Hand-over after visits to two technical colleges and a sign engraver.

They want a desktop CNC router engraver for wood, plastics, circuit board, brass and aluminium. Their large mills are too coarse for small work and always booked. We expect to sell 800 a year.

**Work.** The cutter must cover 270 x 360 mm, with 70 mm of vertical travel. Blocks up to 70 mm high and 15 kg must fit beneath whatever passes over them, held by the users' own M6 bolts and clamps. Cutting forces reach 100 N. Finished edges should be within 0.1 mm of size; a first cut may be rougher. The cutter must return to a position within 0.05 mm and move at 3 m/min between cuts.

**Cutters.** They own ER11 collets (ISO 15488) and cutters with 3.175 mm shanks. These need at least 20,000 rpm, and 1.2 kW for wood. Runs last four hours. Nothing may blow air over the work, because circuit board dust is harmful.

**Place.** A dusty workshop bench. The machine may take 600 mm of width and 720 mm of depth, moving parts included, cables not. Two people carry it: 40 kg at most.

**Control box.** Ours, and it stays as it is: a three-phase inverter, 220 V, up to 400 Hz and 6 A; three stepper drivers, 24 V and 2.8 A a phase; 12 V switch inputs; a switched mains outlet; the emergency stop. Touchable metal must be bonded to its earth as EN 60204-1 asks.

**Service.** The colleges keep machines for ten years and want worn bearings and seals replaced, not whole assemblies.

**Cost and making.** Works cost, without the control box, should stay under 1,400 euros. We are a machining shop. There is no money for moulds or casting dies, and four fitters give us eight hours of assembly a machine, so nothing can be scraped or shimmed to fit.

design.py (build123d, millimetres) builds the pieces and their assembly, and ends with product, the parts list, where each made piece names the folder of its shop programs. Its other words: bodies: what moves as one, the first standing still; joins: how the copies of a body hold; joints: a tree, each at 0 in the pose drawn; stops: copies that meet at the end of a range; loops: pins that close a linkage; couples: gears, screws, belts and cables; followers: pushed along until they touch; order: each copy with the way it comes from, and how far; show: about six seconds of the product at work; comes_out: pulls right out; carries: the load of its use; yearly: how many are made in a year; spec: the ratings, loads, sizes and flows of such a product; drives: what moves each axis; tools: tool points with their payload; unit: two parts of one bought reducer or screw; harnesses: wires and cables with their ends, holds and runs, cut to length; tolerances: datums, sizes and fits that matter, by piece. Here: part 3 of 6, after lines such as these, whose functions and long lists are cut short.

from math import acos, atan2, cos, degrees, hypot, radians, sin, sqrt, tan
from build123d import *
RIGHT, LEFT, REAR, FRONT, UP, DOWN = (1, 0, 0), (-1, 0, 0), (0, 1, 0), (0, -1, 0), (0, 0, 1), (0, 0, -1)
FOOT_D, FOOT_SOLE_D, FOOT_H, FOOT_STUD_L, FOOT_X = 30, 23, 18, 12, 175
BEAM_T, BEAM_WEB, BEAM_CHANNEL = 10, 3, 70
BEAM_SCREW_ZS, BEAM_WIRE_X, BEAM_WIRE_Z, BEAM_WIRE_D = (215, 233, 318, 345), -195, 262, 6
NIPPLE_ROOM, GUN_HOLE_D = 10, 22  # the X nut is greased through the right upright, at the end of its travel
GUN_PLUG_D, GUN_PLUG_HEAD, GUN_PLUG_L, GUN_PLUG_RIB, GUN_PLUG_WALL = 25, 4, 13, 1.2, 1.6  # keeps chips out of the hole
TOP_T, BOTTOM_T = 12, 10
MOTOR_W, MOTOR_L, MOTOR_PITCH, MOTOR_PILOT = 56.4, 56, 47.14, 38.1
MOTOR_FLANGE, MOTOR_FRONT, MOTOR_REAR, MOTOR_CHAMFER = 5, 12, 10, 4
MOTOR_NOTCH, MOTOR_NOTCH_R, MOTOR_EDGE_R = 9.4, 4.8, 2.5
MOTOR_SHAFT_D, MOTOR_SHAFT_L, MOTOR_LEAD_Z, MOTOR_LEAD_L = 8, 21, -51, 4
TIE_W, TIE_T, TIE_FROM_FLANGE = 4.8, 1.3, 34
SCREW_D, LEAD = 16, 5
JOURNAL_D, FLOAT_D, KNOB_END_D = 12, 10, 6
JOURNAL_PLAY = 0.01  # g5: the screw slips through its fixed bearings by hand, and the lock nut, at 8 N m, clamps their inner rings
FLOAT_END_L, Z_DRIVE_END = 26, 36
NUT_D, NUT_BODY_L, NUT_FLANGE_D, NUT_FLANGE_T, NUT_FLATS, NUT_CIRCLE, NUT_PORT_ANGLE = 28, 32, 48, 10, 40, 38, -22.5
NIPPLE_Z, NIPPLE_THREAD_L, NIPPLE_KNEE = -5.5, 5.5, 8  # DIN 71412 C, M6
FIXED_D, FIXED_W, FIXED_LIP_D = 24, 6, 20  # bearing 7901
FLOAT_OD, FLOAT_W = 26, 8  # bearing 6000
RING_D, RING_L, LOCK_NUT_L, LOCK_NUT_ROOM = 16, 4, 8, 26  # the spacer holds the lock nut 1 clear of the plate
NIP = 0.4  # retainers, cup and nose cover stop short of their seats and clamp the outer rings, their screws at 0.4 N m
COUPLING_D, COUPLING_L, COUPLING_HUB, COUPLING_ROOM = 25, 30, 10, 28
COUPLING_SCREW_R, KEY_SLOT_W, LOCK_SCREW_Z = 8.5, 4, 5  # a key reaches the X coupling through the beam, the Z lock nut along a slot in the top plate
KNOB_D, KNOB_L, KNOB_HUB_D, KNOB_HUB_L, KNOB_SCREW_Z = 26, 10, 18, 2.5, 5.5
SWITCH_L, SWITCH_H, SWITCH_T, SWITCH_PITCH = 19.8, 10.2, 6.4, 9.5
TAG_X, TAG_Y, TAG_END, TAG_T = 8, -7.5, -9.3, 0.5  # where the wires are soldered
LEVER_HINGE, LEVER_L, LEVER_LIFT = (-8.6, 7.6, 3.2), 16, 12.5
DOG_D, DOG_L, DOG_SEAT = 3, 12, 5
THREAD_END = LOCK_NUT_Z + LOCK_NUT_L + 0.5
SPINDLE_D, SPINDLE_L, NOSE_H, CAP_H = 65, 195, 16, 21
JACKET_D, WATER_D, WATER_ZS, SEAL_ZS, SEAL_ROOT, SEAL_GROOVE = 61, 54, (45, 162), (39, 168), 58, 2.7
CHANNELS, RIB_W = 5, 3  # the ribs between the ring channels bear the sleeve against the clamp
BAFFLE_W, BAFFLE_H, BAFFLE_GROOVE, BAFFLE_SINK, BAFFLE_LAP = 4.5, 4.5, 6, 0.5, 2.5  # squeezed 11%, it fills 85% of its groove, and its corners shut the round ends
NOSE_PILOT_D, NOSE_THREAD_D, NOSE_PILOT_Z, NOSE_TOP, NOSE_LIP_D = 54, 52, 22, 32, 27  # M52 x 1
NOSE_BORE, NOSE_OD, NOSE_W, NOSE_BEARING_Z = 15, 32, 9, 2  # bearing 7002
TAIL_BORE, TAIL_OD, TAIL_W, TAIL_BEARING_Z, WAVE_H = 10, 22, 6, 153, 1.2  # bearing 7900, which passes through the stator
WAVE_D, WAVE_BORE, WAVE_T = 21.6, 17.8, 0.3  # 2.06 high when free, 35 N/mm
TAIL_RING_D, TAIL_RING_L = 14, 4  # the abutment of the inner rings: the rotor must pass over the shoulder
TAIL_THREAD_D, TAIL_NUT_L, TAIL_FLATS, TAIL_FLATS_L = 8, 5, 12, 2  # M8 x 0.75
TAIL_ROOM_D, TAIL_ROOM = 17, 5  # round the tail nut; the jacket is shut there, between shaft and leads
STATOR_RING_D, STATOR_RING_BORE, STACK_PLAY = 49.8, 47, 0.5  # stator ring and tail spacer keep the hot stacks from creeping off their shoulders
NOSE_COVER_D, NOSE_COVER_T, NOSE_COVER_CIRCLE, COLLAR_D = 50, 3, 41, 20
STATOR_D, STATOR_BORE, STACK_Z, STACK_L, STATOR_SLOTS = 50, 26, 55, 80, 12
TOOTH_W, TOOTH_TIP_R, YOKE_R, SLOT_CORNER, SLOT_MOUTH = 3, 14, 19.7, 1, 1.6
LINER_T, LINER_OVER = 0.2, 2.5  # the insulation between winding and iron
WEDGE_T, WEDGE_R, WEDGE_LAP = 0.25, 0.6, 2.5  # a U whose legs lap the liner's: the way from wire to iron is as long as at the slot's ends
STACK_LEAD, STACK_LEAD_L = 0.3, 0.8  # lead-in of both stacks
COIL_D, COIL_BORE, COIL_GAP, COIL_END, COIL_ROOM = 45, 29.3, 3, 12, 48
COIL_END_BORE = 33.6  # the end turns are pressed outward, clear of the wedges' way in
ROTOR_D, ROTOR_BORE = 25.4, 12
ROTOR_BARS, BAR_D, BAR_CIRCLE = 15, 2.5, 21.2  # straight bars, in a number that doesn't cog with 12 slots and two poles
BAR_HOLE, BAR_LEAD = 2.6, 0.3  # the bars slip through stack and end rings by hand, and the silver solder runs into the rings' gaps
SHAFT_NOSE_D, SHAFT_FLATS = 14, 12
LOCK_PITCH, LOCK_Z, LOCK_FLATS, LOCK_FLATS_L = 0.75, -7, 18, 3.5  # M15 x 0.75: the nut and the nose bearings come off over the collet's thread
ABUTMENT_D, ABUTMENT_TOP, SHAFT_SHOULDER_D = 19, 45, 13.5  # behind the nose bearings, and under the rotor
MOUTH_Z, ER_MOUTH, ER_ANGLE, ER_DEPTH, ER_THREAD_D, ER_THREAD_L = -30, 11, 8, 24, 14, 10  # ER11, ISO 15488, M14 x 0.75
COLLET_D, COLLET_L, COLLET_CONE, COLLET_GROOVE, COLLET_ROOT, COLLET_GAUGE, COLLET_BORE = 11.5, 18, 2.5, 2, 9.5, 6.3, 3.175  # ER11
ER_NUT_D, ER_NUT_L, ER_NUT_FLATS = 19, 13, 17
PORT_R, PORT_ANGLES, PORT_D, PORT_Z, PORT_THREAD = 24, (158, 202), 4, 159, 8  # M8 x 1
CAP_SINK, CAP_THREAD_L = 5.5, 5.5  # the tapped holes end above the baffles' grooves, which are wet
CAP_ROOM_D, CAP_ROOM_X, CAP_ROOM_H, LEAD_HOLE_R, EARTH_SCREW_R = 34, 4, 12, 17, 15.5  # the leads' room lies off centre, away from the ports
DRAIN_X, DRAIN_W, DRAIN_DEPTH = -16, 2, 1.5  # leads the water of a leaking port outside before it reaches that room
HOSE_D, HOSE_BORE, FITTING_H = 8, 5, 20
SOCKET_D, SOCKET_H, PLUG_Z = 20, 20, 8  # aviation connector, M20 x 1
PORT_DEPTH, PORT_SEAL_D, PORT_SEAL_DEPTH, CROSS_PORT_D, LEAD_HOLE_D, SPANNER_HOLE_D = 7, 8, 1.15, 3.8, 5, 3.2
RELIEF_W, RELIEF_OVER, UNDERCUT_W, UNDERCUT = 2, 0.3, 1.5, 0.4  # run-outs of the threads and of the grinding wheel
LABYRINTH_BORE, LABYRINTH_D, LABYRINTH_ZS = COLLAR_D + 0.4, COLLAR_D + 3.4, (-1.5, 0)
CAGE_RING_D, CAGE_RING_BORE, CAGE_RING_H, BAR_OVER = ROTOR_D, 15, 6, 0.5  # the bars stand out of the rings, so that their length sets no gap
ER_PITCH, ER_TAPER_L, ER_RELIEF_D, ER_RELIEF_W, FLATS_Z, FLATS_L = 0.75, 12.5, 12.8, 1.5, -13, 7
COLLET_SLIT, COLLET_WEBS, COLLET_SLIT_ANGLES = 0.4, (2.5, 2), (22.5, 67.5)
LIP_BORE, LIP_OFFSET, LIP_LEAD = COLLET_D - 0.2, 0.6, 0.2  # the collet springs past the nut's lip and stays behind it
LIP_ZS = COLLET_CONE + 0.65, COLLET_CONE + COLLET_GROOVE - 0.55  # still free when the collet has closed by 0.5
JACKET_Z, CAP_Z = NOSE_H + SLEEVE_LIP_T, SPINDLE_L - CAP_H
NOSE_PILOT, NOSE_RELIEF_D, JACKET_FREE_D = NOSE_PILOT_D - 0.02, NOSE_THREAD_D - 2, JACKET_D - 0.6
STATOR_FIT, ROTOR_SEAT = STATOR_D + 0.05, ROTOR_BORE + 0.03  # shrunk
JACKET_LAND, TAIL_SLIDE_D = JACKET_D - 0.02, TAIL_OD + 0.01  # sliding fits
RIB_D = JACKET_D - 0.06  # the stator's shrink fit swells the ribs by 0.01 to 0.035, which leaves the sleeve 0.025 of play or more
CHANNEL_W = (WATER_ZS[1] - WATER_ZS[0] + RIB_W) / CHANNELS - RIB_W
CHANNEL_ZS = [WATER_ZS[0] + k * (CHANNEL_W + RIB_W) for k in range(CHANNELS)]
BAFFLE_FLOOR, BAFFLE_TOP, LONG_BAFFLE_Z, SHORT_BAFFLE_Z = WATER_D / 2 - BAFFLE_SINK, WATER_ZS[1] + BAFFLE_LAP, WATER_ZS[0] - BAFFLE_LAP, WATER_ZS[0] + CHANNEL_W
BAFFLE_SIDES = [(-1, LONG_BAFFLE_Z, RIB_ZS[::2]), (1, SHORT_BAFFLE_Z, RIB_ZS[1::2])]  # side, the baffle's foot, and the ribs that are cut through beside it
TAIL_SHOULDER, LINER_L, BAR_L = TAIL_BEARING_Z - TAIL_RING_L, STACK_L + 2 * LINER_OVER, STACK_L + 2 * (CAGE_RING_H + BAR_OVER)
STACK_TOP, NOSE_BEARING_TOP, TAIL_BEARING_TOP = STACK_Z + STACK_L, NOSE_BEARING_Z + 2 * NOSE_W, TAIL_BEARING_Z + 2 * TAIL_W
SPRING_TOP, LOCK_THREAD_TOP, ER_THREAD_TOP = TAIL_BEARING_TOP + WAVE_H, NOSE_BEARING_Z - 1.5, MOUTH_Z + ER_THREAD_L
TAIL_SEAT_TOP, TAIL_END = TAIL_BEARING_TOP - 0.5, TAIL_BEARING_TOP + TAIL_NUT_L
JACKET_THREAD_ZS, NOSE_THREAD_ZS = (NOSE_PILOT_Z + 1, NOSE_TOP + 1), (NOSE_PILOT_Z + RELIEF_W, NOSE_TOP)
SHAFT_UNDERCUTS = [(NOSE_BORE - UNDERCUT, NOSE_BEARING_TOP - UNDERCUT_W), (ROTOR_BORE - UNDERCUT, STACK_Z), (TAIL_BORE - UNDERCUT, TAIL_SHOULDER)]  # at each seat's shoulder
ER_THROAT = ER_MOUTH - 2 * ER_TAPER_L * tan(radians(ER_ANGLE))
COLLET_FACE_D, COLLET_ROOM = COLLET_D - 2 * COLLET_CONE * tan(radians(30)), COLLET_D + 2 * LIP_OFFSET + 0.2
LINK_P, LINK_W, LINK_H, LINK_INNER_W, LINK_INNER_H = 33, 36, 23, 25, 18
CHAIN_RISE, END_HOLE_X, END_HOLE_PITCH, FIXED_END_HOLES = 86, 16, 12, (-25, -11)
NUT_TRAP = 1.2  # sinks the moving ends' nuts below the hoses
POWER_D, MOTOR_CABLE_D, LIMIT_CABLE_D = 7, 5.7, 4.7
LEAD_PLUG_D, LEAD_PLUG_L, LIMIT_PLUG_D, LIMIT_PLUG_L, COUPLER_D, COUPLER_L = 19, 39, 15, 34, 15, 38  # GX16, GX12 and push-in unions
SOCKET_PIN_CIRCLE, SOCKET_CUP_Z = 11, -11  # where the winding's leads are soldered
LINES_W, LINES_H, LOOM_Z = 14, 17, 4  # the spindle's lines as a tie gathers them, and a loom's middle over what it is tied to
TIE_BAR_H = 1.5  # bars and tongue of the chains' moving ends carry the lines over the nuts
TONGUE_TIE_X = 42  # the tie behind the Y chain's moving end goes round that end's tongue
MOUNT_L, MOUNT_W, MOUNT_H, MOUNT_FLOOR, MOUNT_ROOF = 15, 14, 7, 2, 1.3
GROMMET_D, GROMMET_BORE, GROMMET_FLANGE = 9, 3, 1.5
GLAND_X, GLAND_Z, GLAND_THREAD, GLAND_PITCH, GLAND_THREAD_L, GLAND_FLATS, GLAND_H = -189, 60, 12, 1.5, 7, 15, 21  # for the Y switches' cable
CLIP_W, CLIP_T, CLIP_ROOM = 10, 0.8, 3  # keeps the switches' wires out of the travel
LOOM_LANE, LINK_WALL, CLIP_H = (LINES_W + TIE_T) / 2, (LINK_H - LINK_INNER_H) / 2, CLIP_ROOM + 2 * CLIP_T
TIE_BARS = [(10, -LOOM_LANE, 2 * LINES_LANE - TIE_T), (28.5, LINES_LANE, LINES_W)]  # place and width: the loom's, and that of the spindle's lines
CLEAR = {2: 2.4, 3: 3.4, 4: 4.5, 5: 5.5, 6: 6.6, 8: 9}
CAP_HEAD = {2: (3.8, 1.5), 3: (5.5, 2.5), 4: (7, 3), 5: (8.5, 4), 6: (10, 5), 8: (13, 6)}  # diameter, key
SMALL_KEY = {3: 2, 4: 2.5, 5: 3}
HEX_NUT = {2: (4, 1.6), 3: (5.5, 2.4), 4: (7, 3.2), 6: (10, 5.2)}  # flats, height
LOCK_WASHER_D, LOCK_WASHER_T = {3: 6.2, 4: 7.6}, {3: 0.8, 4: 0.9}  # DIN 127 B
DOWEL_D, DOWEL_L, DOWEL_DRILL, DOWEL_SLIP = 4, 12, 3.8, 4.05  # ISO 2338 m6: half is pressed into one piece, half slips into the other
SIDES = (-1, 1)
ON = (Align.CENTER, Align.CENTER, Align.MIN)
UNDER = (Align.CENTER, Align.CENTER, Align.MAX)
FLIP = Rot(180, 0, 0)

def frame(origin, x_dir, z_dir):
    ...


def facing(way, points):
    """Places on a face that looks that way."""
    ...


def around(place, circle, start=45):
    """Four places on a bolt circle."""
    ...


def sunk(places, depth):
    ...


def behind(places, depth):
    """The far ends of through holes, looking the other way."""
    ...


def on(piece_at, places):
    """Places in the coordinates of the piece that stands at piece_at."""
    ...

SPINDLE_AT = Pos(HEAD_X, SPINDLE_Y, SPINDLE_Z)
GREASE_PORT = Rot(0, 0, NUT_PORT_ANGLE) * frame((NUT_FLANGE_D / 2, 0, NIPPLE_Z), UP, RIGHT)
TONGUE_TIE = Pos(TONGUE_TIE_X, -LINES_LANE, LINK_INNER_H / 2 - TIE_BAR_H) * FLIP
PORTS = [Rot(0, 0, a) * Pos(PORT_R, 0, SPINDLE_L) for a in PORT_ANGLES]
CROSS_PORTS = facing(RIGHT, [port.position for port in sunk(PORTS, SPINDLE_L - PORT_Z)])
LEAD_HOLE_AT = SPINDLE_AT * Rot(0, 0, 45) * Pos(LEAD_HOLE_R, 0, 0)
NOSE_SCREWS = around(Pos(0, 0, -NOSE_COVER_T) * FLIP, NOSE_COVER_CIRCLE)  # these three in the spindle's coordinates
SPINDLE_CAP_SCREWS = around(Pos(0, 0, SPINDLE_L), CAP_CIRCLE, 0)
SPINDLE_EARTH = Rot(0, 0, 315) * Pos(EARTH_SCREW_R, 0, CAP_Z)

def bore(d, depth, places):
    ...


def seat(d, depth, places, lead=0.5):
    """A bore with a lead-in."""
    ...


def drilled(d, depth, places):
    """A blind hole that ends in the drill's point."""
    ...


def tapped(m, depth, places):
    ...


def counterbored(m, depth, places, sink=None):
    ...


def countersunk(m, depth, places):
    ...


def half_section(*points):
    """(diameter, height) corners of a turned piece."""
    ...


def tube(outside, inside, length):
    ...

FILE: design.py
def make_water_jacket():
    """The water winds down one side from channel to channel, crosses under the short baffle, and winds up the other."""
    (thread_z, relief_z), relief_top = JACKET_THREAD_ZS, JACKET_THREAD_ZS[1] + RELIEF_W
    with BuildPart() as jacket:  # its thinner foot leads the sleeve on
        revolve(half_section((NOSE_PILOT_D + 1, JACKET_Z), (JACKET_FREE_D - 1, JACKET_Z), (JACKET_FREE_D, JACKET_Z + 0.5), (JACKET_FREE_D, relief_z), (JACKET_LAND, relief_top),
                             (JACKET_LAND, CAP_Z - 0.5), (JACKET_LAND - 1, CAP_Z), (0, CAP_Z), (0, SPRING_TOP + TAIL_ROOM), (TAIL_ROOM_D, SPRING_TOP + TAIL_ROOM), (TAIL_ROOM_D, SPRING_TOP),
                             (TAIL_SLIDE_D, SPRING_TOP), (TAIL_SLIDE_D, TAIL_BEARING_Z + 0.5), (TAIL_OD + 1, TAIL_BEARING_Z),
                             (COIL_ROOM, TAIL_BEARING_Z), (COIL_ROOM, STACK_TOP), (STATOR_D, STACK_TOP), (STATOR_D, relief_top + 1.5), (STATOR_D + 0.9, relief_top),
                             (NOSE_THREAD_D + RELIEF_OVER, relief_top), (NOSE_THREAD_D + RELIEF_OVER, relief_z), (NOSE_THREAD_D, relief_z), (NOSE_THREAD_D, thread_z),
                             (NOSE_PILOT_D, thread_z), (NOSE_PILOT_D, JACKET_Z + 0.5)), Axis.Z)
        with Locations(*[(0, 0, z - SEAL_GROOVE / 2) for z in SEAL_ZS]):
            add(tube(SPINDLE_D, SEAL_ROOT, SEAL_GROOVE), mode=Mode.SUBTRACT)
        with Locations((0, 0, WATER_ZS[0])):
            add(tube(SPINDLE_D, RIB_D, WATER_ZS[1] - WATER_ZS[0]), mode=Mode.SUBTRACT)
        with Locations(*[(0, 0, z) for z in CHANNEL_ZS]):
            add(tube(SPINDLE_D, WATER_D, CHANNEL_W), mode=Mode.SUBTRACT)
        for s, foot, ribs in BAFFLE_SIDES:
            with BuildSketch(Plane.YZ.offset(s * BAFFLE_FLOOR)):
                with Locations((0, (foot + BAFFLE_TOP) / 2)):
                    SlotCenterToCenter(BAFFLE_TOP - foot - 2 * BAFFLE_LAP, BAFFLE_GROOVE, rotation=90)
            extrude(amount=s * BAFFLE_H, mode=Mode.SUBTRACT)
            with Locations(*[(s * WATER_D, 0, z) for z in ribs]):
                Box(WATER_D, WATER_D, RIB_W, mode=Mode.SUBTRACT)
        drilled(PORT_D, CAP_Z - PORT_Z + 3, sunk(PORTS, CAP_H))
        bore(CROSS_PORT_D, PORT_R, CROSS_PORTS)
        bore(LEAD_HOLE_D, CAP_Z - TAIL_BEARING_Z, on(SPINDLE_AT, [LEAD_HOLE_AT * Pos(0, 0, CAP_Z)]))  # for the winding's leads
        tapped(3, CAP_THREAD_L, sunk(SPINDLE_CAP_SCREWS, CAP_H) + [SPINDLE_EARTH])
    return jacket.part


def baffle(foot):
    """A strip in a groove, squeezed by the sleeve, that parts the water's way down from its way up."""
    with BuildPart() as strip:
        with Locations((BAFFLE_FLOOR + BAFFLE_H / 2, 0, foot)):
            Box(BAFFLE_H, BAFFLE_W, BAFFLE_TOP - foot, align=ON)
    return strip.part


def make_long_baffle():
    return baffle(LONG_BAFFLE_Z)


def make_short_baffle():
    return baffle(SHORT_BAFFLE_Z)


def make_spindle_nose():
    relief, thread_z = NOSE_RELIEF_D, NOSE_THREAD_ZS[0]
    with BuildPart() as nose:
        revolve(half_section((NOSE_LIP_D, 0), (SPINDLE_D - 4, 0), (SPINDLE_D, 2), (SPINDLE_D, NOSE_H - 0.3), (SPINDLE_D - 0.6, NOSE_H), (NOSE_PILOT, NOSE_H), (NOSE_PILOT, NOSE_PILOT_Z),
                             (relief, NOSE_PILOT_Z), (relief, thread_z), (NOSE_THREAD_D, thread_z), (NOSE_THREAD_D, NOSE_TOP - 1), (relief, NOSE_TOP), (NOSE_LIP_D, NOSE_TOP)), Axis.Z)
        seat(NOSE_OD, NOSE_BEARING_TOP, [FLIP])  # two bearings 7002
        tapped(3, 6.5, sunk(NOSE_SCREWS, NOSE_COVER_T))
        drilled(SPANNER_HOLE_D, 4, [Pos(0, s * (NOSE_COVER_D / 2 + 3), 0) * FLIP for s in SIDES])  # for a pin spanner
    return nose.part


def make_nose_cover():
    gap, spigot, (low, high) = LABYRINTH_BORE, NOSE_OD - 0.1, LABYRINTH_ZS
    with BuildPart() as cover:  # the spigot clamps the outer rings; the groove and the gap round the collar are a labyrinth
        revolve(half_section((gap, -NOSE_COVER_T), (NOSE_COVER_D, -NOSE_COVER_T), (NOSE_COVER_D, -NIP), (spigot, -NIP), (spigot, NOSE_BEARING_Z), (NOSE_LIP_D, NOSE_BEARING_Z),
                             (NOSE_LIP_D, 1), (gap, 1), (gap, high), (LABYRINTH_D, high), (LABYRINTH_D, low), (gap, low)), Axis.Z)
        countersunk(3, NOSE_COVER_T, NOSE_SCREWS)
    return cover.part


def make_spindle_cap():
    with BuildPart() as cap:
        revolve(half_section((SOCKET_D, CAP_Z), (SPINDLE_D, CAP_Z), (SPINDLE_D, SPINDLE_L - 1), (SPINDLE_D - 2, SPINDLE_L), (SOCKET_D, SPINDLE_L)), Axis.Z)
        bore(CAP_ROOM_D, CAP_ROOM_H, [Pos(CAP_ROOM_X, 0, CAP_Z) * FLIP])
        with Locations((DRAIN_X, 0, CAP_Z)):
            Box(DRAIN_W, SPINDLE_D, DRAIN_DEPTH, align=ON, mode=Mode.SUBTRACT)
        bore(PORT_D, CAP_H, PORTS)
        drilled(PORT_THREAD - 1, PORT_DEPTH + 2, PORTS)
        bore(PORT_THREAD, PORT_DEPTH, PORTS)  # M8 x 1
        bore(PORT_SEAL_D, PORT_SEAL_DEPTH, behind(PORTS, CAP_H))  # O-rings 5 x 1.5
        counterbored(3, CAP_H, SPINDLE_CAP_SCREWS, CAP_SINK)
    return cap.part


def slot_width(r):
    """At that distance from the axis, between teeth with parallel flanks."""
    half_pitch = radians(180 / STATOR_SLOTS)
    return 2 * r * tan(half_pitch) - TOOTH_W / cos(half_pitch)

def stator_slot(lining=0):
    """One slot, or the room inside its lining."""
    flank = lining / cos(radians(180 / STATOR_SLOTS))
    half = [(r, flank - slot_width(r) / 2) for r in (TOOTH_TIP_R, YOKE_R - lining)]
    with BuildSketch() as slot:
        Polygon(*half, *[(x, -y) for x, y in reversed(half)], align=None)
        fillet(slot.vertices().group_by(Axis.X)[-1], SLOT_CORNER - lining)
    return slot.sketch


def make_stator_stack():
    slot = stator_slot()
    with BuildPart() as stack:
        revolve(half_section((STATOR_BORE, STACK_Z), (STATOR_FIT, STACK_Z), (STATOR_FIT, STACK_TOP - STACK_LEAD_L), (STATOR_FIT - 2 * STACK_LEAD, STACK_TOP),
                             (STATOR_BORE, STACK_TOP)), Axis.Z)
        with BuildSketch(Plane.XY.offset(STACK_Z)):
            with PolarLocations(0, STATOR_SLOTS):
                add(slot)
            with PolarLocations(STATOR_BORE / 2, STATOR_SLOTS):
                Rectangle(3, SLOT_MOUTH)  # the wire is fed in here
        extrude(amount=STACK_L, mode=Mode.SUBTRACT)
    return stack.part


def make_stator_ring():
    return tube(STATOR_RING_D, STATOR_RING_BORE, STACK_Z - NOSE_TOP - STACK_PLAY)


def make_slot_liner():
    with BuildPart() as liner:
        extrude(stator_slot(), amount=LINER_L)
        extrude(stator_slot(LINER_T), amount=LINER_L, mode=Mode.SUBTRACT)
    return liner.part


def wedge_outline(inset=0):
    """The wedge's outside, or with its thickness the room between its legs, which lie on the liner."""
    flank = (LINER_T + inset) / cos(radians(180 / STATOR_SLOTS))
    half = [(r, flank - slot_width(r) / 2) for r in (TOOTH_TIP_R + inset, TOOTH_TIP_R + WEDGE_LAP + inset)]
    with BuildSketch() as outline:
        Polygon(*half, *[(x, -y) for x, y in reversed(half)], align=None)
        fillet(outline.vertices().group_by(Axis.X)[0], WEDGE_R - inset)
    return outline.sketch


def wedge_section():
    outside, inside = wedge_outline(), wedge_outline(WEDGE_T)
    with BuildSketch() as section:
        add(outside)
        add(inside, mode=Mode.SUBTRACT)
    return section.sketch


def make_slot_wedge():
    with BuildPart() as wedge:  # caps the wires behind the tips of the teeth
        extrude(wedge_section(), amount=LINER_L)
    return wedge.part


def make_stator_winding():
    room, wedge, head = stator_slot(LINER_T), wedge_section(), COIL_GAP + COIL_END / 2
    with BuildPart() as winding:
        with BuildSketch(Plane.XZ):
            with Locations(*[((COIL_D + COIL_END_BORE) / 4, z) for z in (STACK_Z - head, STACK_TOP + head)]):
                RectangleRounded((COIL_D - COIL_END_BORE) / 2, COIL_END, 2)
        revolve(axis=Axis.Z)
        with BuildSketch(Plane.XY.offset(STACK_Z - head)):
            with PolarLocations(0, STATOR_SLOTS):
                add(room)
                add(wedge, mode=Mode.SUBTRACT)
            Circle(COIL_BORE / 2, mode=Mode.SUBTRACT)
        extrude(amount=STACK_L + 2 * head)
    return winding.part


def make_rotor_stack():
    with BuildPart() as stack:
        with BuildSketch(Plane.XY.offset(STACK_Z)):
            Circle(ROTOR_D / 2)
            Circle(ROTOR_BORE / 2, mode=Mode.SUBTRACT)
            with PolarLocations(BAR_CIRCLE / 2, ROTOR_BARS):
                Circle(BAR_HOLE / 2, mode=Mode.SUBTRACT)
        extrude(amount=STACK_L)
        with Locations((0, 0, STACK_Z)):
            Cone(ROTOR_BORE / 2 + STACK_LEAD, ROTOR_BORE / 2, STACK_LEAD_L, align=ON, mode=Mode.SUBTRACT)
    return stack.part


def make_rotor_bar():
    with BuildPart() as bar:
        Cylinder(BAR_D / 2, BAR_L, align=ON)
        chamfer(bar.edges().filter_by(GeomType.CIRCLE), BAR_LEAD)
    return bar.part


def make_rotor_end_ring():
    """Either face may lie on the stack. The rotor is balanced by shallow cuts in the outer one."""
    with BuildPart() as ring:
        add(tube(CAGE_RING_D, CAGE_RING_BORE, CAGE_RING_H))
        with PolarLocations(BAR_CIRCLE / 2, ROTOR_BARS):
            Hole(BAR_HOLE / 2)
    return ring.part


def make_spindle_shaft():
    throat, relief_top = round(ER_THROAT, 1), ER_THREAD_TOP + ER_RELIEF_W
    with BuildPart() as shaft:
        revolve(half_section((ER_MOUTH, MOUTH_Z), (ER_THREAD_D - 1, MOUTH_Z), (ER_THREAD_D, MOUTH_Z + 0.5), (ER_THREAD_D, ER_THREAD_TOP), (ER_RELIEF_D, ER_THREAD_TOP),
                             (ER_RELIEF_D, relief_top), (SHAFT_NOSE_D, relief_top), (SHAFT_NOSE_D, LOCK_Z), (NOSE_BORE, LOCK_Z + 0.5), (NOSE_BORE, NOSE_BEARING_TOP),
                             (ABUTMENT_D, NOSE_BEARING_TOP), (ABUTMENT_D, ABUTMENT_TOP), (SHAFT_SHOULDER_D, ABUTMENT_TOP + 3), (SHAFT_SHOULDER_D, STACK_Z), (ROTOR_SEAT, STACK_Z),
                             (ROTOR_SEAT, STACK_TOP), (ROTOR_BORE - 0.6, STACK_TOP + 1), (ROTOR_BORE - 0.6, TAIL_SHOULDER), (TAIL_BORE, TAIL_SHOULDER),
                             (TAIL_BORE, TAIL_SEAT_TOP - 0.3), (TAIL_BORE - 0.6, TAIL_SEAT_TOP), (TAIL_THREAD_D, TAIL_SEAT_TOP), (TAIL_THREAD_D, TAIL_END - 0.5), (TAIL_THREAD_D - 1, TAIL_END),
                             (0, TAIL_END), (0, MOUTH_Z + ER_TAPER_L), (ER_THROAT, MOUTH_Z + ER_TAPER_L)), Axis.Z)
        drilled(throat, ER_DEPTH, [Pos(0, 0, MOUTH_Z) * FLIP])  # room for the cutter's shank
        for root, z, wide in ((SHAFT_NOSE_D, LOCK_THREAD_TOP, RELIEF_W), (TAIL_THREAD_D - 1, TAIL_SEAT_TOP, UNDERCUT_W)):  # run-outs of the nuts' threads
            with Locations((0, 0, z)):
                add(tube(ABUTMENT_D, root, wide), mode=Mode.SUBTRACT)
        for root, z in SHAFT_UNDERCUTS:
            with Locations((0, 0, z)):
                add(tube(ABUTMENT_D, root, UNDERCUT_W), mode=Mode.SUBTRACT)
        with Locations(*[(s * (SHAFT_FLATS + SHAFT_NOSE_D) / 2, 0, FLATS_Z) for s in SIDES]):  # for the spanner
            Box(SHAFT_NOSE_D, SHAFT_NOSE_D, FLATS_L, mode=Mode.SUBTRACT)
    return shaft.part


def ring_nut(d, m, length, flats, flats_l):
    """The origin is on the face that clamps the bearings' inner rings."""
    with BuildPart() as nut:
        add(tube(d, m, length))
        with Locations(*[(s * (flats + d) / 2, 0, length) for s in SIDES]):  # for the spanner
            Box(d, d, flats_l, align=UNDER, mode=Mode.SUBTRACT)
    return nut.part


def make_spindle_lock_nut():
    """It is also the collar that runs in the cover's labyrinth."""
    return ring_nut(COLLAR_D, NOSE_BORE, NOSE_BEARING_Z - LOCK_Z, LOCK_FLATS, LOCK_FLATS_L)


def make_tail_nut():
    return ring_nut(TAIL_RING_D, TAIL_THREAD_D, TAIL_NUT_L, TAIL_FLATS, TAIL_FLATS_L)


def make_tail_spacer():
    """The origin is on the bearings' face; the skirt reaches down to the rotor."""
    length = TAIL_BEARING_Z - STACK_TOP - STACK_PLAY
    with BuildPart() as spacer:
        add(tube(TAIL_RING_D, TAIL_BORE + 0.05, length))
        bore(ROTOR_BORE, length - TAIL_RING_L, [Pos(0, 0, length)])
    return spacer.part


def make_collet():
    """ER11 for a 1/8 inch shank; the origin is on its front face."""
    back = COLLET_CONE + COLLET_GROOVE
    wide, narrow = [ER_MOUTH + 2 * (COLLET_GAUGE - z) * tan(radians(ER_ANGLE)) for z in (back, COLLET_L)]
    with BuildPart() as collet:
        revolve(half_section((COLLET_BORE, 0), (COLLET_FACE_D, 0), (COLLET_D, COLLET_CONE), (COLLET_ROOT, COLLET_CONE), (COLLET_ROOT, back), (wide, back),
                             (narrow, COLLET_L), (COLLET_BORE, COLLET_L)), Axis.Z)
        for s, web, slit in zip(SIDES, COLLET_WEBS, COLLET_SLIT_ANGLES):  # a cross of slits from each end
            with Locations(*[Rot(0, 0, slit + a) * Pos(0, 0, s * web) for a in (0, 90)]):
                Box(2 * COLLET_D, COLLET_SLIT, COLLET_L, align=ON, mode=Mode.SUBTRACT)
    return collet.part


def make_collet_nut():
    """ER11, type A; the origin is on its front face."""
    lip_z, lip_top = LIP_ZS
    with BuildPart() as nut:
        revolve(half_section((COLLET_FACE_D, 0), (ER_NUT_FLATS - 0.5, 0), (ER_NUT_D, 1), (ER_NUT_D, ER_NUT_L - 0.5), (ER_NUT_D - 1, ER_NUT_L), (ER_THREAD_D, ER_NUT_L),
                             (ER_THREAD_D, lip_top), (0, lip_top), (0, lip_z), (COLLET_ROOM, lip_z), (COLLET_ROOM, COLLET_CONE), (COLLET_D, COLLET_CONE)), Axis.Z)
        bore(ER_THREAD_D + RELIEF_OVER, ER_RELIEF_W, [Pos(0, 0, lip_top) * FLIP])  # the thread's run-out
        seat(LIP_BORE, lip_top - lip_z, [Pos(LIP_OFFSET, 0, lip_top)], LIP_LEAD)  # the collet is hooked under the off-centre lip, which draws it out
        with BuildSketch():
            Circle(ER_NUT_D)
            RegularPolygon(ER_NUT_FLATS / 2, 6, major_radius=False, mode=Mode.SUBTRACT)
        extrude(amount=ER_NUT_L / 2, mode=Mode.SUBTRACT)
    return nut.part


# Bought parts


def socket(key, top, depth):
    with BuildSketch(Plane.XY.offset(top)) as flats:
        RegularPolygon(key / 2, 6, major_radius=False)
    extrude(flats.sketch, amount=-depth, mode=Mode.SUBTRACT)


def shank(m, length):
    return (0, -length), (0.77 * m, -length), (m, min(0.12 * m, 0.6) - length)


def make_cap_screw(m, length):
    head, key = CAP_HEAD[m]
    with BuildPart() as screw:  # ISO 4762
        revolve(half_section(*shank(m, length), (m, 0), (head, 0), (head, 0.9 * m), (0.9 * head, m), (0, m)), Axis.Z)
        socket(key, m, 0.55 * m)
    return screw.part


def make_button_screw(m, length):
    head, high = 1.9 * m, 0.55 * m
    with BuildPart() as screw:  # ISO 7380
        with BuildSketch(Plane.XZ):
            with BuildLine():
                Polyline((0.2 * head, high), (0, high), *[(d / 2, z) for d, z in shank(m, length)], (m / 2, 0), (head / 2, 0), (head / 2, 0.15 * high))
                RadiusArc((0.2 * head, high), (head / 2, 0.15 * high), 0.65 * head)
            make_face()
        revolve(axis=Axis.Z)
        socket(SMALL_KEY[m], high, 0.6 * high)
    return screw.part


def make_countersunk_screw(m, length):
    with BuildPart() as screw:  # ISO 10642
        revolve(half_section(*shank(m, length), (m, -0.62 * m), (2.24 * m, 0), (0, 0)), Axis.Z)
        socket(SMALL_KEY[m], 0, 0.44 * m)
    return screw.part


def make_set_screw(m, length):
    with BuildPart() as screw:  # ISO 4026
        revolve(half_section(*shank(m, length), (m, 0), (0, 0)), Axis.Z)
        socket(m / 2, 0, 0.7 * m)
    return screw.part


def hexagon(m, high, hole=0):
    """A nut, or a screw's head."""
    flats = HEX_NUT[m][0]
    with BuildPart() as piece:
        with BuildSketch():
            RegularPolygon(flats / 2, 6, major_radius=False)
        extrude(amount=high)
        revolve(half_section((hole, 0), (flats, 0), (1.2 * flats, 0.16 * high), (1.2 * flats, 0.84 * high), (flats, high), (hole, high)), Axis.Z, mode=Mode.INTERSECT)
    return piece.part


def make_hexagon_screw(m, length):
    with BuildPart() as screw:  # ISO 4017
        revolve(half_section(*shank(m, length), (m, 0), (0, 0)), Axis.Z)
        add(hexagon(m, 0.7 * m))
    return screw.part


def make_nut(m):
    return hexagon(m, HEX_NUT[m][1], m)  # ISO 4032


def make_lock_washer(m):
    d, thick = LOCK_WASHER_D[m], LOCK_WASHER_T[m]
    with BuildPart() as washer:  # pressed flat, from twice this height
        add(tube(d, m + 0.4, thick))
        with Locations(Pos(d / 2, 0, thick / 2) * Rot(30, 0, 0)):
            Box(d, 0.3, 4 * thick, mode=Mode.SUBTRACT)
    return washer.part


def make_dowel():
    with BuildPart() as dowel:  # ISO 2338, m6
        Cylinder((DOWEL_D + 0.01) / 2, DOWEL_L, align=ON)
        chamfer(dowel.edges().filter_by(GeomType.CIRCLE), 0.1 * DOWEL_D)
    return dowel.part


def make_switch_dog():
    with BuildPart() as pin:  # ISO 8752
        Cylinder(DOG_D / 2 + 0.02, DOG_L, align=ON)
        chamfer(pin.edges().filter_by(GeomType.CIRCLE), 0.1 * DOG_D)
        bore(0.6 * DOG_D, DOG_L, [FLIP])
        with Locations(Rot(0, 0, 45) * Pos(DOG_D / 2, 0, 0)):
            Box(DOG_D, 0.3, DOG_L, align=ON, mode=Mode.SUBTRACT)
    return pin.part


def make_shaft_circlip(groove, thick, wide, lug):
    with BuildPart() as clip:  # DIN 471
        with BuildSketch():
            with Locations((0, 0.2 * wide)):
                Circle(groove / 2 + 0.8 * wide)
            with Locations(*[(s * lug, -groove / 2 - 0.35 * lug) for s in SIDES]):
                Circle(0.55 * lug)
                Circle(0.22 * lug, mode=Mode.SUBTRACT)
            Circle(groove / 2, mode=Mode.SUBTRACT)
            Rectangle(lug, groove, align=(Align.CENTER, Align.MAX), mode=Mode.SUBTRACT)
        extrude(amount=thick)
    return clip.part


def make_o_ring(inside, cord):
    with BuildPart() as ring:
        Torus((inside + cord) / 2, cord / 2)
    return ring.part


def make_wave_washer():
    wave = (WAVE_H - WAVE_T) / 2
    turns = [radians(10 * k) for k in range(36)]
    rims = [Edge.make_spline([(d / 2 * cos(a), d / 2 * sin(a), wave + wave * cos(3 * a)) for a in turns], periodic=True) for d in (WAVE_BORE, WAVE_D)]
    with BuildPart() as washer:
        extrude(Face.make_surface_from_curves(*rims), amount=WAVE_T, dir=UP)
    return washer.part


def make_foot():
    with BuildPart() as foot:
        Cone(FOOT_D / 2, FOOT_SOLE_D / 2, FOOT_H, align=ON)
        fillet(foot.edges().group_by(Axis.Z)[-1], 2)
        with Locations(FLIP * Pos(0, 0, -4)):
            Cylinder(FOOT_D / 2 - 5, 2, align=ON, mode=Mode.SUBTRACT)
        bore(8, 2, [FLIP])
    return foot.part


def make_foot_stud():
    with BuildPart() as stud:
        revolve(half_section(*shank(6, FOOT_STUD_L), (6, 0), (8, 0), (8, 2), (FOOT_D - 10, 2), (FOOT_D - 10, 4), (0, 4)), Axis.Z)
    return stud.part


def make_ball_bush(shaft, d, length, span, root, groove):
    with BuildPart() as bush:
        Cylinder(d / 2, length, align=ON)
        chamfer(bush.edges().filter_by(GeomType.CIRCLE), 0.02 * d)
        with Locations((0, 0, (length - span) / 2), (0, 0, (length + span) / 2 - groove)):
            add(tube(2 * d, root, groove), mode=Mode.SUBTRACT)
        bore(0.6 * d + 0.4 * shaft, 0.03 * d, [FLIP, Pos(0, 0, length)])  # the end seals lie a little inside the sleeve
        bore(shaft + 0.04, length, [FLIP])
    return bush.part


def make_angular_outer_ring(inside, outside, wide, ball):
    """The ring's thick face lies on z = 0."""
    mean = (inside + outside) / 2
    with BuildPart() as ring:
        revolve(half_section((mean + 0.4 * ball, 0), (outside, 0), (outside, wide), (mean + 0.94 * ball, wide), (mean + 0.94 * ball, wide / 2), (mean + 0.4 * ball, wide / 2)), Axis.Z)
        chamfer(ring.edges().filter_by(GeomType.CIRCLE).group_by(SortBy.RADIUS)[-1], 0.3)
        with Locations((0, 0, wide / 2)):
            Torus(mean / 2, 0.52 * ball, mode=Mode.SUBTRACT)
    return ring.part


def make_sealed_outer_ring(inside, outside, wide, ball, gap=0.02):
    """With a rubber seal in each face, whose lip runs on the inner ring, or that gap clear of it."""
    mean, thick = (inside + outside) / 2, 0.5
    with BuildPart() as ring:
        add(make_angular_outer_ring(inside, outside, wide, ball))
        with Locations((0, 0, 0.2), (0, 0, wide - 0.2 - thick)):
            add(tube(mean + ball, mean - 0.6 * ball + 2 * gap, thick))
    return ring.part


def make_angular_inner_ring(inside, outside, wide, ball, balls):
    """With its balls and cage."""
    mean = (inside + outside) / 2
    with BuildPart() as ring:
        add(tube(mean - 0.6 * ball, inside, wide))
        chamfer(ring.edges().filter_by(GeomType.CIRCLE).group_by(SortBy.RADIUS)[0], 0.3)
        with Locations((0, 0, 0.15 * wide)):
            add(tube(mean + 0.24 * ball, mean - 0.24 * ball, 0.7 * wide))
        with Locations((0, 0, wide / 2)):
            with PolarLocations(mean / 2, balls):
                Sphere(ball / 2)
    return ring.part


def make_lock_nut(m, outside):
    with BuildPart() as nut:
        revolve(half_section((m, 0), (outside - 5, 0), (outside, 2.5), (outside, LOCK_NUT_L), (m, LOCK_NUT_L)), Axis.Z)
        with PolarLocations(outside / 2, 3, 60):
            Box(4, 3, 3 * LOCK_NUT_L, mode=Mode.SUBTRACT)
        bore(3.5, 1, [Rot(0, 0, 120 * k) * frame((outside / 2, 0, LOCK_SCREW_Z), UP, RIGHT) for k in range(3)])  # its locking screws
    return nut.part


def make_ball_screw(thread_l, knob=True):
    """The shoulder for the fixed bearings lies on z = 0. With a knob below it, the motor drives the far end."""
    end_d, end_z = (KNOB_END_D, -THREAD_END - KNOB_L + 2) if knob else (FLOAT_D, -Z_DRIVE_END)
    top, fit = thread_l + (FLOAT_END_L if knob else BOTTOM_T), JOURNAL_D - JOURNAL_PLAY
    with BuildPart() as screw:  # the ball track is drawn plain
        revolve(half_section((0, end_z), (end_d - 1, end_z), (end_d, end_z + 0.5), (end_d, -THREAD_END), (JOURNAL_D, -THREAD_END), (JOURNAL_D, -2 * FIXED_W - 1),
                             (fit, -2 * FIXED_W), (fit, 0), (SCREW_D - 1, 0), (SCREW_D, 0.5), (SCREW_D, thread_l - 0.8), (SCREW_D - 1.6, thread_l),
                             (FLOAT_D, thread_l), (FLOAT_D, top - 0.3), (FLOAT_D - 0.6, top), (0, top)), Axis.Z)
        with Locations((0, 0, thread_l + FLOAT_W)):  # DIN 471 groove
            add(tube(SCREW_D, 9.6, 1.1), mode=Mode.SUBTRACT)
        if knob:
            with Locations((KNOB_END_D / 2, 0, -THREAD_END - 1)):  # the flat for its set screw
                Box(1, KNOB_END_D, KNOB_L, align=UNDER, mode=Mode.SUBTRACT)
    return screw.part


def make_ball_nut():
    with BuildPart() as nut:
        Cylinder(NUT_FLANGE_D / 2, NUT_FLANGE_T, align=UNDER)
        Box(NUT_FLANGE_D, NUT_FLATS, NUT_FLANGE_T, align=UNDER, mode=Mode.INTERSECT)
        Cylinder(NUT_D / 2, NUT_BODY_L, align=ON)
        chamfer(nut.edges().group_by(Axis.Z)[-1], 0.8)
        bore(CLEAR[5], NUT_FLANGE_T, [Rot(0, 0, a) * Pos(NUT_CIRCLE / 2, 0, 0) for a in (0, 45, 135, 180, 225, 315)])
        bore(SCREW_D, NUT_BODY_L + NUT_FLANGE_T, [Pos(0, 0, NUT_BODY_L)])
        bore(22, 1, [Pos(0, 0, NUT_BODY_L), Pos(0, 0, -NUT_FLANGE_T) * FLIP])  # the wipers
        bore(6, 6, [GREASE_PORT])
        bore(2, NUT_FLANGE_D / 2, [GREASE_PORT])
    return nut.part


def make_grease_nipple(bend, knee, high, foot):
    """Its head leaves the thread's axis at the knee, bent toward +x."""
    head_at, tip = Pos(0, 0, knee) * Rot(0, bend, 0) * Pos(0, 0, foot), 7.5
    with BuildPart() as head:  # DIN 71412
        revolve(half_section((0, -foot), (6, -foot), (6, 0), (4.9, 1.4), (4.9, 2.8), (6.5, 3.8), (6.5, 4.9), (3.2, tip), (0, tip)), Axis.Z)
        bore(2, 0.5, [Pos(0, 0, tip)])
        with Locations((0, 0, tip - 0.9)):  # the ball that closes it
            Sphere(0.9)
    with BuildPart() as nipple:
        Cylinder(3, NIPPLE_THREAD_L, align=UNDER)
        chamfer(nipple.edges().group_by(Axis.Z)[0], 0.6)
        with BuildSketch():
            RegularPolygon(4.5, 6, major_radius=False, rotation=30)
        extrude(amount=high)
        add(head_at * head.part)
        bore(2.5, NIPPLE_THREAD_L + knee, [Pos(0, 0, knee)])
    return nipple.part


def make_coupling():
    with BuildPart() as coupling:
        revolve(half_section((MOTOR_SHAFT_D, 0), (COUPLING_D, 0), (COUPLING_D, COUPLING_L), (FLOAT_D, COUPLING_L), (FLOAT_D, COUPLING_L - COUPLING_HUB),
                             (FLOAT_D + 1, COUPLING_L - COUPLING_HUB), (FLOAT_D + 1, COUPLING_HUB), (MOTOR_SHAFT_D, COUPLING_HUB)), Axis.Z)
        with Locations(*[Rot(0, 0, 90 * k) * Pos(5, 0, COUPLING_HUB + 2 + 2 * k) for k in range(4)]):  # the cuts that let it flex
            Box(COUPLING_D, COUPLING_D + 1, 0.6, mode=Mode.SUBTRACT)
        for z in (COUPLING_HUB / 2, COUPLING_L - COUPLING_HUB / 2):  # each hub's slit and clamp screw
            with Locations((0, COUPLING_D / 2, z)):
                Box(1, COUPLING_D, COUPLING_HUB, mode=Mode.SUBTRACT)
            bore(6, 8, facing(RIGHT, [(12, COUPLING_SCREW_R, z)]))
            with Locations(frame((4, COUPLING_SCREW_R, z), UP, RIGHT)):
                add(make_cap_screw(3, 10))
    return coupling.part


def motor_section(z):
    """The body behind the flange, its corners cut away for the screws."""
    with BuildSketch(Plane.XY.offset(z)) as section:
        Rectangle(MOTOR_W, MOTOR_W)
        with GridLocations(MOTOR_W, MOTOR_W, 2, 2):
            RectangleRounded(2 * MOTOR_NOTCH, 2 * MOTOR_NOTCH, MOTOR_NOTCH_R, mode=Mode.SUBTRACT)
        fillet(section.vertices().sort_by_distance((0, 0, 0))[-8:], MOTOR_EDGE_R)
    return section.sketch


def make_motor_caps():
    with BuildPart() as caps:
        with BuildSketch():
            RectangleRounded(MOTOR_W, MOTOR_W, MOTOR_CHAMFER)
            with GridLocations(MOTOR_PITCH, MOTOR_PITCH, 2, 2):
                Circle(2.55, mode=Mode.SUBTRACT)
        extrude(amount=-MOTOR_FLANGE)
        extrude(motor_section(-MOTOR_FRONT), amount=MOTOR_FRONT - MOTOR_FLANGE)
        extrude(motor_section(-MOTOR_L), amount=MOTOR_REAR)
        Cylinder(MOTOR_PILOT / 2, 1.6, align=ON)
        bore(MOTOR_SHAFT_D + 0.2, MOTOR_L + 1.6, [Pos(0, 0, 1.6)])
    return caps.part


def make_motor_stator():
    with BuildPart() as stator:
        extrude(motor_section(MOTOR_REAR - MOTOR_L), amount=MOTOR_L - MOTOR_FRONT - MOTOR_REAR)
    return stator.part


def make_motor_shaft():
    with BuildPart() as shaft:
        with Locations((0, 0, MOTOR_SHAFT_L)):
            Cylinder(MOTOR_SHAFT_D / 2, MOTOR_SHAFT_L + MOTOR_FRONT - 0.2, align=UNDER)
        chamfer(shaft.edges().group_by(Axis.Z)[-1], 0.5)
        with Locations((0, MOTOR_SHAFT_D / 2, MOTOR_SHAFT_L)):
            Box(MOTOR_SHAFT_D, 1, 15, align=UNDER, mode=Mode.SUBTRACT)
    return shaft.part


def make_motor_leads():
    with BuildPart() as leads:  # four wires in a sleeve
        with Locations(*facing(FRONT, [(0, -MOTOR_W / 2, MOTOR_LEAD_Z)])):
            Cylinder(2.5, MOTOR_LEAD_L, align=ON)
    return leads.part


def cable_tie(plane, corners, head, crown=0):
    """Drawn tight round these corners; over a bundle, the last two are rounded."""
    with BuildPart() as tie:
        with BuildSketch(plane) as band:
            Polygon(*corners, align=None)
            if crown:
                fillet(band.vertices().group_by(Axis.Y)[-1], crown)
            loop = band.sketch_local
            offset(amount=TIE_T)
            add(loop, mode=Mode.SUBTRACT)
        extrude(amount=TIE_W / 2, both=True)
        with BuildSketch(head):
            RectangleRounded(8, 8, 1.6)
        extrude(amount=5.6)
    return tie.part


def make_motor_tie():
    """Holds a motor's lead in the notch of one corner."""
    half, corner = MOTOR_W / 2, MOTOR_NOTCH + MOTOR_EDGE_R * (2 - sqrt(2))
    side = [(half - corner, -half), (half, corner - half), (half, half - corner), (half - corner, half)]
    return cable_tie(Plane.XY, [*side, *[(-x, y) for x, y in reversed(side)]], frame((-half, 15, 0), UP, LEFT))


def make_loom_tie(under, edge=LINES_W / 2, closed_below=False):
    """Over the spindle's lines, and round the bridge of that thickness under them; on a tray, through a hole and round the edge."""
    half = LINES_W / 2
    side = [(max(edge, half), max(half - edge, 0))] if edge != half else []
    head = Pos(0, 0, -under) * FLIP if closed_below else Pos(0, 0, LINES_H)
    return cable_tie(Plane.YZ, [(-half, -under), (edge, -under), *side, (half, LINES_H), (-half, LINES_H)], head, half - 0.5)


def make_tie_mount():
    with BuildPart() as mount:
        with BuildSketch():
            RectangleRounded(MOUNT_L, MOUNT_W, 2)
        extrude(amount=MOUNT_H)
        counterbored(4, MOUNT_H, [Pos(0, 0, MOUNT_H)], MOUNT_H - MOUNT_FLOOR)
        with Locations((0, 0, MOUNT_H - MOUNT_ROOF)):  # the tie passes over the screw's head
            Box(TIE_W + 0.4, MOUNT_W, TIE_T + 0.4, align=UNDER, mode=Mode.SUBTRACT)
    return mount.part


def make_wire_clip():
    with BuildPart() as clip:
        Box(CLIP_W, CLIP_W, CLIP_T, align=ON)
        with BuildSketch(Plane.YZ):  # the wires are pushed in under the hook's free end
            with Locations((0, CLIP_H / 2)):
                RectangleRounded(CLIP_H, CLIP_H, 1.5)
                RectangleRounded(CLIP_ROOM, CLIP_ROOM, 0.7, mode=Mode.SUBTRACT)
            Rectangle(CLIP_W, CLIP_T + 1, align=(Align.MIN, Align.MIN), mode=Mode.SUBTRACT)
        extrude(amount=CLIP_W / 4, both=True)
    return clip.part


def make_grommet():
    with BuildPart() as grommet:
        with Locations(Pos(), Pos(0, 0, -BEAM_WEB) * FLIP):
            Cylinder(GROMMET_D / 2, GROMMET_FLANGE, align=ON)
        fillet(grommet.edges(), 0.5)
        Cylinder(BEAM_WIRE_D / 2, BEAM_WEB, align=UNDER)
        Hole(GROMMET_BORE / 2)
    return grommet.part


def make_cable_gland():
    hexagon_h, neck, seal_z = 5, GLAND_THREAD + 0.4, 10
    with BuildPart() as gland:  # body and dome nut, the seal closed on the cable
        revolve(half_section(*shank(GLAND_THREAD, GLAND_THREAD_L), (GLAND_THREAD, 0), (neck, 0), (neck, seal_z), (GLAND_FLATS - 0.6, seal_z), (GLAND_FLATS - 0.6, GLAND_H), (0, GLAND_H)), Axis.Z)
        fillet(gland.edges().filter_by(GeomType.CIRCLE).group_by(Axis.Z)[-1], 4)
        with BuildSketch(Plane.XY, Plane.XY.offset(hexagon_h + 2)):
            RegularPolygon(GLAND_FLATS / 2, 6, major_radius=False)
        extrude(amount=hexagon_h)
        Hole(LIMIT_CABLE_D / 2)
        bore(7.8, seal_z + GLAND_THREAD_L, [Pos(0, 0, seal_z)])
    return gland.part


def make_sleeving(hole, length):
    return tube(hole - 0.04, hole - 1, length)


def make_hole_plug():
    sleeve = GUN_HOLE_D - 2 * GUN_PLUG_RIB
    with BuildPart() as plug:
        Cylinder(GUN_PLUG_D / 2, GUN_PLUG_HEAD, align=UNDER)
        fillet(plug.edges().group_by(Axis.Z)[0], GUN_PLUG_WALL)
        add(tube(sleeve, sleeve - 2 * GUN_PLUG_WALL, GUN_PLUG_L))
        with Locations(*[(0, 0, k * GUN_PLUG_L / 5) for k in range(1, 5)]):  # the ribs, as the hole bends them
            add(tube(GUN_HOLE_D + 0.04, sleeve, 0.9))
    return plug.part


def make_switch_case():
    with BuildPart() as case:
        with BuildSketch():
            with Locations((0, SWITCH_H / 2 - 2.9)):
                RectangleRounded(SWITCH_L, SWITCH_H, 0.4)
            with GridLocations(SWITCH_PITCH, 0, 2, 1):
                Circle(1.175, mode=Mode.SUBTRACT)
        extrude(amount=SWITCH_T)
        with Locations((-2.5, 5.9, SWITCH_T / 2)):  # the plunger's guide
            Box(2.9, 2.8, 2.1, mode=Mode.SUBTRACT)
        with Locations(LEVER_HINGE):
            Cylinder(0.65, 3.8, mode=Mode.SUBTRACT)
    return case.part


def make_switch_lever():
    with BuildPart() as lever:
        with Locations(Pos(LEVER_HINGE) * Rot(0, 0, LEVER_LIFT)):
            Cylinder(0.6, 3.6)
            Box(LEVER_L, 0.3, 3.6, align=(Align.MIN, Align.CENTER, Align.CENTER))
        with Locations(*facing(REAR, [(-2.5, 6.3, SWITCH_T / 2)])):  # the plunger
            Cylinder(1, 2.55, align=ON)
    return lever.part


def make_switch_terminals():
    with BuildPart() as tags:  # common, normally open, normally closed
        with Locations(*[(x, TAG_END, SWITCH_T / 2) for x in (-TAG_X, 0.8, TAG_X)]):
            Box(TAG_T, 6.4, 3.2, align=(Align.CENTER, Align.MIN, Align.CENTER))
    return tags.part


def chain_cheeks(eye, stud):
    """A link's side plates, from its pin at the origin to the next one: outer halves with an eye, inner halves with a stud."""
    r, relief, half = LINK_H / 2, 6.5, (LINK_W - LINK_INNER_W) / 4
    with BuildPart() as cheeks:
        for outer in (True, False):
            with BuildSketch(Plane.XZ.offset(LINK_INNER_W / 2 + half * outer)):
                Polygon((0, -r), (LINK_P, -r), (LINK_P, 0), (LINK_P - relief * stud, r), (relief * eye, r), (0, 0), align=None)
                for x, jointed, own in ((0, eye, outer), (LINK_P, stud, not outer)):
                    if jointed:
                        with Locations((x, 0)):
                            Circle(r - 0.2 if own else r + 0.2, mode=Mode.ADD if own else Mode.SUBTRACT)
            extrude(amount=half)
        if eye:
            bore(8.2, half, facing(FRONT, [(0, -LINK_W / 2, 0)]))
        if stud:
            with Locations(*facing(FRONT, [(LINK_P, -LINK_INNER_W / 2, 0)])):
                Cylinder(4, 2 * half - 0.3, align=ON)
        mirror(about=Plane.XZ)
    return cheeks.part


def chain_plate(x0, x1, side):
    """A wall between the cheeks, on the outside (-1) or the inside (1) of the bend."""
    with Locations(((x0 + x1) / 2, 0, side * (LINK_H + LINK_INNER_H) / 4)):
        Box(x1 - x0, LINK_INNER_W, (LINK_H - LINK_INNER_H) / 2)


def chain_back(end):
    """The outer wall, thinned where the lip of the link before slides under it."""
    chain_plate(0.7, end, -1)
    Cylinder(LINK_H / 2 - 1, LINK_INNER_W, rotation=(90, 0, 0), mode=Mode.SUBTRACT)


def make_chain_link():
    with BuildPart() as link:
        add(chain_cheeks(True, True))
        chain_back(LINK_P - 0.7)
        with BuildSketch(Plane.XZ.shift_origin((LINK_P, 0, 0))):  # the lip that keeps a bend closed
            Circle(LINK_H / 2 - 1.2)
            Circle(LINK_INNER_H / 2 + 0.2, mode=Mode.SUBTRACT)
            Polygon((0, 0), (-5, -LINK_H), (LINK_H, -LINK_H), align=None, mode=Mode.INTERSECT)
        extrude(amount=LINK_INNER_W / 2, both=True)
        chain_plate(9, LINK_P - 9, 1)
    return link.part


def make_chain_fixed_end():
    with BuildPart() as end:
        with Locations((-LINK_P, 0, 0)):
            add(chain_cheeks(False, True))
        chain_plate(-LINK_P, -0.7, -1)
        bore(CLEAR[3], 3, [Pos(x, 0, -LINK_INNER_H / 2) for x in FIXED_END_HOLES])
    return end.part

def make_chain_moving_end(closed):
    with BuildPart() as end:
        add(chain_cheeks(True, False))
        chain_plate(9, LINK_P, 1)
        if closed:
            chain_back(LINK_P)
            with BuildSketch(TONGUE_TIE):  # a tongue for a tie, with a head that keeps it on
                with Locations((TIE_W, 0)):
                    Rectangle(TONGUE_TIE_X - LINK_P + 2 * TIE_W, LINES_W, align=(Align.MAX, Align.CENTER))
                    RectangleRounded(4, LINES_W + 2 * TIE_T, 1)
            extrude(amount=-LINK_WALL)
        else:
            with BuildSketch(Plane.XZ):
                Polygon((5, -LINK_H / 2), (LINK_P, -LINK_H / 2), (LINK_P, 0), align=None)
            extrude(amount=LINK_W / 2, both=True, mode=Mode.SUBTRACT)
            for x, y, width in TIE_BARS:  # each between two slots
                with Locations((x, y, LINK_INNER_H / 2)):
                    Box(TIE_W, width, TIE_BAR_H, align=UNDER)
                with Locations(*[(x, y + s * (width + TIE_T) / 2, 0) for s in SIDES]):
                    Box(TIE_W + 0.4, TIE_T, LINK_H, align=ON, mode=Mode.SUBTRACT)
        with BuildSketch(Plane.XY.offset(LINK_INNER_H / 2)):
            with Locations(*[(END_HOLE_X, s * END_HOLE_PITCH / 2) for s in SIDES]):
                RegularPolygon(HEX_NUT[3][0] / 2 + 0.1, 6, major_radius=False)
        extrude(amount=NUT_TRAP, mode=Mode.SUBTRACT)
        bore(CLEAR[3], 3, [Pos(END_HOLE_X, s * END_HOLE_PITCH / 2, LINK_H / 2) for s in SIDES])
    return end.part


def make_hose_fitting():
    with BuildPart() as fitting:  # M8 x 1 stud, spigot and union nut
        with BuildSketch(Plane.XY, Plane.XY.offset(8)):
            RegularPolygon(6, 6, major_radius=False)
        extrude(amount=5)
        revolve(half_section((0, -5.5), (PORT_THREAD, -5.5), (PORT_THREAD, 0), (10, 0), (10, 13), (11.5, 13), (11.5, FITTING_H - 1), (10, FITTING_H), (HOSE_D, FITTING_H),
                             (HOSE_D, 12), (HOSE_BORE, 12), (HOSE_BORE, FITTING_H - 1), (0, FITTING_H - 1)), Axis.Z)
        bore(PORT_D, 2 * FITTING_H, [Pos(0, 0, FITTING_H)])
    return fitting.part


def make_hose_coupler():
    with BuildPart() as coupler:  # push-in union
        half = [(6, COUPLER_L / 2 - 1), (HOSE_D, COUPLER_L / 2 - 1), (HOSE_D, 0), (12, 0), (12, 3), (COUPLER_D, 3), (COUPLER_D, 14), (12, 16)]
        revolve(half_section(*half, *[(d, COUPLER_L - z) for d, z in reversed(half)]), Axis.Z)
    return coupler.part


def make_spindle_socket():
    with BuildPart() as shell:  # screws into the cap
        with BuildSketch():
            RegularPolygon(11.5, 6, major_radius=False)
        extrude(amount=4)
        with Locations((0, 0, -6)):
            Cylinder(SOCKET_D / 2, SOCKET_H + 6, align=ON)
        bore(SOCKET_D - 3, SOCKET_H + 6, [Pos(0, 0, SOCKET_H)])
    return shell.part


def make_socket_insert():
    with BuildPart() as insert:  # with its four pins
        with Locations((0, 0, PLUG_Z)):
            Cylinder((SOCKET_D - 3) / 2, 13, align=UNDER)
        with Locations(*around(Pos(0, 0, SOCKET_CUP_Z), SOCKET_PIN_CIRCLE)):
            Cylinder(1, SOCKET_H + 9, align=ON)
    return insert.part
